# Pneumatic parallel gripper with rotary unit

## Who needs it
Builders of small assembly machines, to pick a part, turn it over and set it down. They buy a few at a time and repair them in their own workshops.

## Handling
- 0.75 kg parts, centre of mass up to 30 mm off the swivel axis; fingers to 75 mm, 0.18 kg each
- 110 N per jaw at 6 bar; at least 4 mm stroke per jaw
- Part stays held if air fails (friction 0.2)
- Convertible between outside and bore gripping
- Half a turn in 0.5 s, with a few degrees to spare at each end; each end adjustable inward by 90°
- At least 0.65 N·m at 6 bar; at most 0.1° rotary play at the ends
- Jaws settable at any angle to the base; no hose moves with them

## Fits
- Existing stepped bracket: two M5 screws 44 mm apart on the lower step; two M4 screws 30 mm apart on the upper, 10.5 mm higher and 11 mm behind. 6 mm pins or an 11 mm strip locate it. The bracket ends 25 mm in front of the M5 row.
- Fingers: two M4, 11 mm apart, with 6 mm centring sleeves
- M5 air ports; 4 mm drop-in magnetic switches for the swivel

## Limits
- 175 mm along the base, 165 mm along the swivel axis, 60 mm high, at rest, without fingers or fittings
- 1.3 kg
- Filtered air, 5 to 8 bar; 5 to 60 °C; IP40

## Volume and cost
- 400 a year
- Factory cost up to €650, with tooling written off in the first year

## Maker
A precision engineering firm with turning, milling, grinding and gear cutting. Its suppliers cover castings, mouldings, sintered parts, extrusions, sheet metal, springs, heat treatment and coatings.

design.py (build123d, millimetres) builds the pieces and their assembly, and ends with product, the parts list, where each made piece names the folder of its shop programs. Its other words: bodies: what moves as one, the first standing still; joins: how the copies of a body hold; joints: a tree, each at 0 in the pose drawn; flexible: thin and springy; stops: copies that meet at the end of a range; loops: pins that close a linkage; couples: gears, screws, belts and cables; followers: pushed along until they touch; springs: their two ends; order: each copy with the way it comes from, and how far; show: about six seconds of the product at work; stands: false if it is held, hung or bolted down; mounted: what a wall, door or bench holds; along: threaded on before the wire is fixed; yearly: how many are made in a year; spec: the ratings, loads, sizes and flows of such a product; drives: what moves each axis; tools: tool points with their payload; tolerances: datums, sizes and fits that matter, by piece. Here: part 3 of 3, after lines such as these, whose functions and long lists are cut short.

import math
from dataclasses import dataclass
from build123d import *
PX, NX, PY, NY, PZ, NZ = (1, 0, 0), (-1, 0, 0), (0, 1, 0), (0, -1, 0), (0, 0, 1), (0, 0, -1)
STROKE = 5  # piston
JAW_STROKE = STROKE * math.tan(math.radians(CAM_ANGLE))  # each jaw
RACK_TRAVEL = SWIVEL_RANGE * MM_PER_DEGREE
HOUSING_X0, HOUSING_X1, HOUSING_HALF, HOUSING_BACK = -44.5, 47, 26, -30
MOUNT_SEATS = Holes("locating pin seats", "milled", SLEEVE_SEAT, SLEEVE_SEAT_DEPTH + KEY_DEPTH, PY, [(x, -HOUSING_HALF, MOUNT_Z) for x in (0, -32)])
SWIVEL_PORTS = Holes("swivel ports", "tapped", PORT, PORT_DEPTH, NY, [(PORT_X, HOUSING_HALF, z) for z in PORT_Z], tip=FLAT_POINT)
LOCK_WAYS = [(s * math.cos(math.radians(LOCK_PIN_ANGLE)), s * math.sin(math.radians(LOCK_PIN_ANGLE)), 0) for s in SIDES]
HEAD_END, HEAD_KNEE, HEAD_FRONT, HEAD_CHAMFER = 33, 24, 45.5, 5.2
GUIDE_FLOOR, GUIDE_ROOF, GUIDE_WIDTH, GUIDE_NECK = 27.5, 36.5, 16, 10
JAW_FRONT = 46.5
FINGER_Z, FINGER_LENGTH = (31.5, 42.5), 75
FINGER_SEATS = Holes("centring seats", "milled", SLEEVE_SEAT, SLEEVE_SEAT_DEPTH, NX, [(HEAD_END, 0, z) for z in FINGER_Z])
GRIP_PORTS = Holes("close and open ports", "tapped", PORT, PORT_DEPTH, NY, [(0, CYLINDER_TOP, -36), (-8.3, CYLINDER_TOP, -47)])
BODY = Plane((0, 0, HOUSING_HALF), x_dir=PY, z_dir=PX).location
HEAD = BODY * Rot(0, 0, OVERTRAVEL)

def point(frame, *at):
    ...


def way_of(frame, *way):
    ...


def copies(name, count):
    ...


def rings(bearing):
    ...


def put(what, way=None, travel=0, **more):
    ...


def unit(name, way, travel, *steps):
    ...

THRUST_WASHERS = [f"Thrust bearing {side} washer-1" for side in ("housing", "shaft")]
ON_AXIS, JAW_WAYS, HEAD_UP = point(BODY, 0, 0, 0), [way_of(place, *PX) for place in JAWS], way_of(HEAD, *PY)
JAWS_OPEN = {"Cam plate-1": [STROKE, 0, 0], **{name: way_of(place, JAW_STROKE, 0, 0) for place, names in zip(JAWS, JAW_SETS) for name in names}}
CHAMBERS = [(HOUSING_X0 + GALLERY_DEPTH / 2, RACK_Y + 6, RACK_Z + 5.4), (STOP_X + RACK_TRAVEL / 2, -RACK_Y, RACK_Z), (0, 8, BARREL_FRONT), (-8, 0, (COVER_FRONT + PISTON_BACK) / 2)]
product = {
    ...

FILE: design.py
    "order": [
        put("Swivel housing-1"),
        *unit("lower plug", PY, 15, put("Bore plug-2"), put("Plug O-ring-2", NY, 12)),
        *unit("lower rack", NY, 90, put("Rack piston-2"), put("Magnet-2", NZ, 10), put("Rack seal-2", NY, 12), put("Rack guide ring-2", NY, 10)),
        *unit("upper rack", NY, 60, put("Rack piston-1"), put("Magnet-1", PZ, 10), put("Rack seal-1", NY, 12), put("Rack guide ring-1", NY, 10)),
        put(["Upper plate O-ring-1", "Lower plate O-ring-1"], NY, 10), put("Stop plate-1", NY, 10), put(copies("Plate screw", 5), NY, 20),
        # The lower rack lies against its plug, and the upper is pushed back on the stop plate. Any tooth of the pinion will do: the clamp sets the head's angle.
        put("Shim washer-1", PX, 12),
        *unit("spindle", PX, 40, put("Pinion-1"), put(rings("Front"), PX, 20), put("Turntable-1", PX, 15),
              put("Turntable pin-1", way_of(HEAD, *LOCK_WAYS[1]), 20), put("Dowel-1", PX, 10)),
        # The rear inner ring is pressed to its shoulder with the turntable's face on the anvil, so that no ball carries the press.
        put(rings("Rear"), NX, 15), put("Pinion circlip-1", NX, 10),
        *unit("flange", NX, 15, put("Flange plate-1"), put(["Flange O-ring-1", "Rod O-ring-1", "Dowel-2"], NX, 12)),
        put(copies("Flange screw", 2), NX, 20),
        *unit("upper plug", PY, 15, put("Bore plug-1"), put("Plug O-ring-1", NY, 12)),
        *[step for k in (1, 2) for step in (
            *unit(f"stop {k}", NY, 15, put(f"Stop sleeve-{k}"), put(f"Locking collar-{k}", PY, 20), put([f"Collar seal ring-{k}", f"Collar seal lip-{k}"], PY, 15)),
            put([f"Damper-{k}", f"Damper rod-{k}"], NY, 50), put([f"Nut seal ring-{k}", f"Nut seal lip-{k}"], NY, 30), put(f"Damper nut-{k}", NY, 30))],
        put("Adapter flange-1", PX, 10), put(copies("Adapter screw", 4), PX, 20), put("Adapter clamp-1", PX, 15),
        # Spread from the front against the cam plate's stop, the jaws and the plate stand as one rigid set while the head body slides over them.
        *unit("gripper head", PX, 70, put("Cam plate-1"), put(copies("Cam roller", 2), HEAD_UP, 10),
              put("Base jaw-1", JAW_WAYS[0], 20), put("Roller pin-1", HEAD_UP, 20), put("Cover strip-1", JAW_WAYS[1], 30),
              put("Base jaw-2", JAW_WAYS[1], 20), put("Roller pin-2", way_of(HEAD, *NY), 20),
              put("Head body-1", JAW_WAYS[0], 75, aside=JAWS_OPEN),
              *unit("coupling", NX, 20, put("Drive rod-1"), put(THRUST_WASHERS, NX, 65), put("Coupling cup-1", NX, 70), put("Coupling stud-1", PX, 10))),
        put(copies("Head screw", 3), PX, 40), put("Clamp screw-1", HEAD_UP, 30),
        *unit("cylinder", NX, 20, put("Grip cylinder-1"),
              *unit("piston", PX, 25, put("Grip piston-1"), put(["Piston seal-1", "Stud O-ring-1"], NX, 10)),
              *unit("cover", NX, 25, put("Cylinder cover-1"), put(["Cover O-ring-1", "Rod O-ring-2"], NX, 10)),
              put("Cover circlip-1", NX, 20)),
        # A punch through turntable, pinion and drive rod takes the torque of the tail rod and of the tail screw.
        put(copies("Cylinder screw", 2), NX, 50), put("Tail rod-1", NX, 40),
        # The end cover goes on and comes off under a press of 90 N.
        *unit("spring unit", NX, 15, put("Spring housing-1"), put("Grip spring-1", NX, 30), put("Spring seat-1", NX, 20),
              put("End cover-1", NX, 10), put(copies("Cover screw", 2), NX, 12), put("Spacer-1", PX, 25)),
        put(copies("Housing screw", 2), NX, 40), put("Tail screw-1", NX, 50),
        put("Punch plug-1", way_of(HEAD, *LOCK_WAYS[0]), 20),
        put("Tail cover-1", NX, 10), put(copies("Tail cover screw", 2), NX, 12),
        put("Side cover-1", PY, 10), put(["Side screw-1", "Side screw-2"], PY, 12),
        put("Side cover-2", NY, 10), put(["Side screw-3", "Side screw-4"], NY, 12),
    ],
    "show": [
        {"move": {"grip": STROKE}, "seconds": 0.6}, {"move": {"grip": 1}, "seconds": 0.6}, {"move": {"upper rack": RACK_TRAVEL}, "seconds": 1.8},
        {"move": {"grip": STROKE}, "seconds": 0.6}, {"move": {"upper rack": 0}, "seconds": 1.8}, {"move": {"grip": 0}, "seconds": 0.6},
    ],
    "tolerances": {
        **{name: {"features": [{"at": list(Vector(p) + Vector(seats.way) * seats.depth / 2), "d": seats.d, "size": "H7"} for p in seats.at]}
           for name, seats in (("Swivel housing", MOUNT_SEATS), ("Base jaw", FINGER_SEATS))},
        "together": [["Pinion", "Turntable"]],  # the reamer goes through both again after pressing
    },
    "stands": False,
    "mounted": ["Swivel housing-1"],
    "spec": {
        "grams": 1200, "ip": 40, "celsius": [5, 60], "size": [None, None, 2 * HOUSING_HALF],
        "mates": [["Stop plate-1", "M5"], ["Grip cylinder-1", "M5"], ["Swivel housing-1", "M5"], ["Base jaw-1", "M4"]],
        # In the spring's direction each jaw grips with 110 N at 6 bar; against the spring it gives about 30 N. The spring is refitted for gripping in a bore.
        "work": [{"drive": "grip", "by": "fluid", "out": "far jaw", "travel": -JAW_STROKE, "newtons": 110, "rated": 172}],
        "loads": [{"joint": "swivel", "newton_metres": 1.0}, {"in": "Swivel housing-1", "bar": 8}, {"in": "Grip cylinder-1", "bar": 8},
                  {"on": "Base jaw-1", "newtons": 200, "way": PX, "at": point(HEAD, HEAD_END, 0, GUIDE_ROOF)},
                  {"on": "Base jaw-2", "newtons": round(8000 / FINGER_LENGTH), "way": HEAD_UP, "at": point(HEAD, -HEAD_END, 0, JAW_FRONT + FINGER_LENGTH)}],
        "flows": [{"of": "air", "bar": 6, "in": point(BODY, x, y - 1, z), "out": point(BODY, *room), "bore": 1} for (x, y, z), room in zip(SWIVEL_PORTS.at + GRIP_PORTS.at, CHAMBERS)],
    },
}
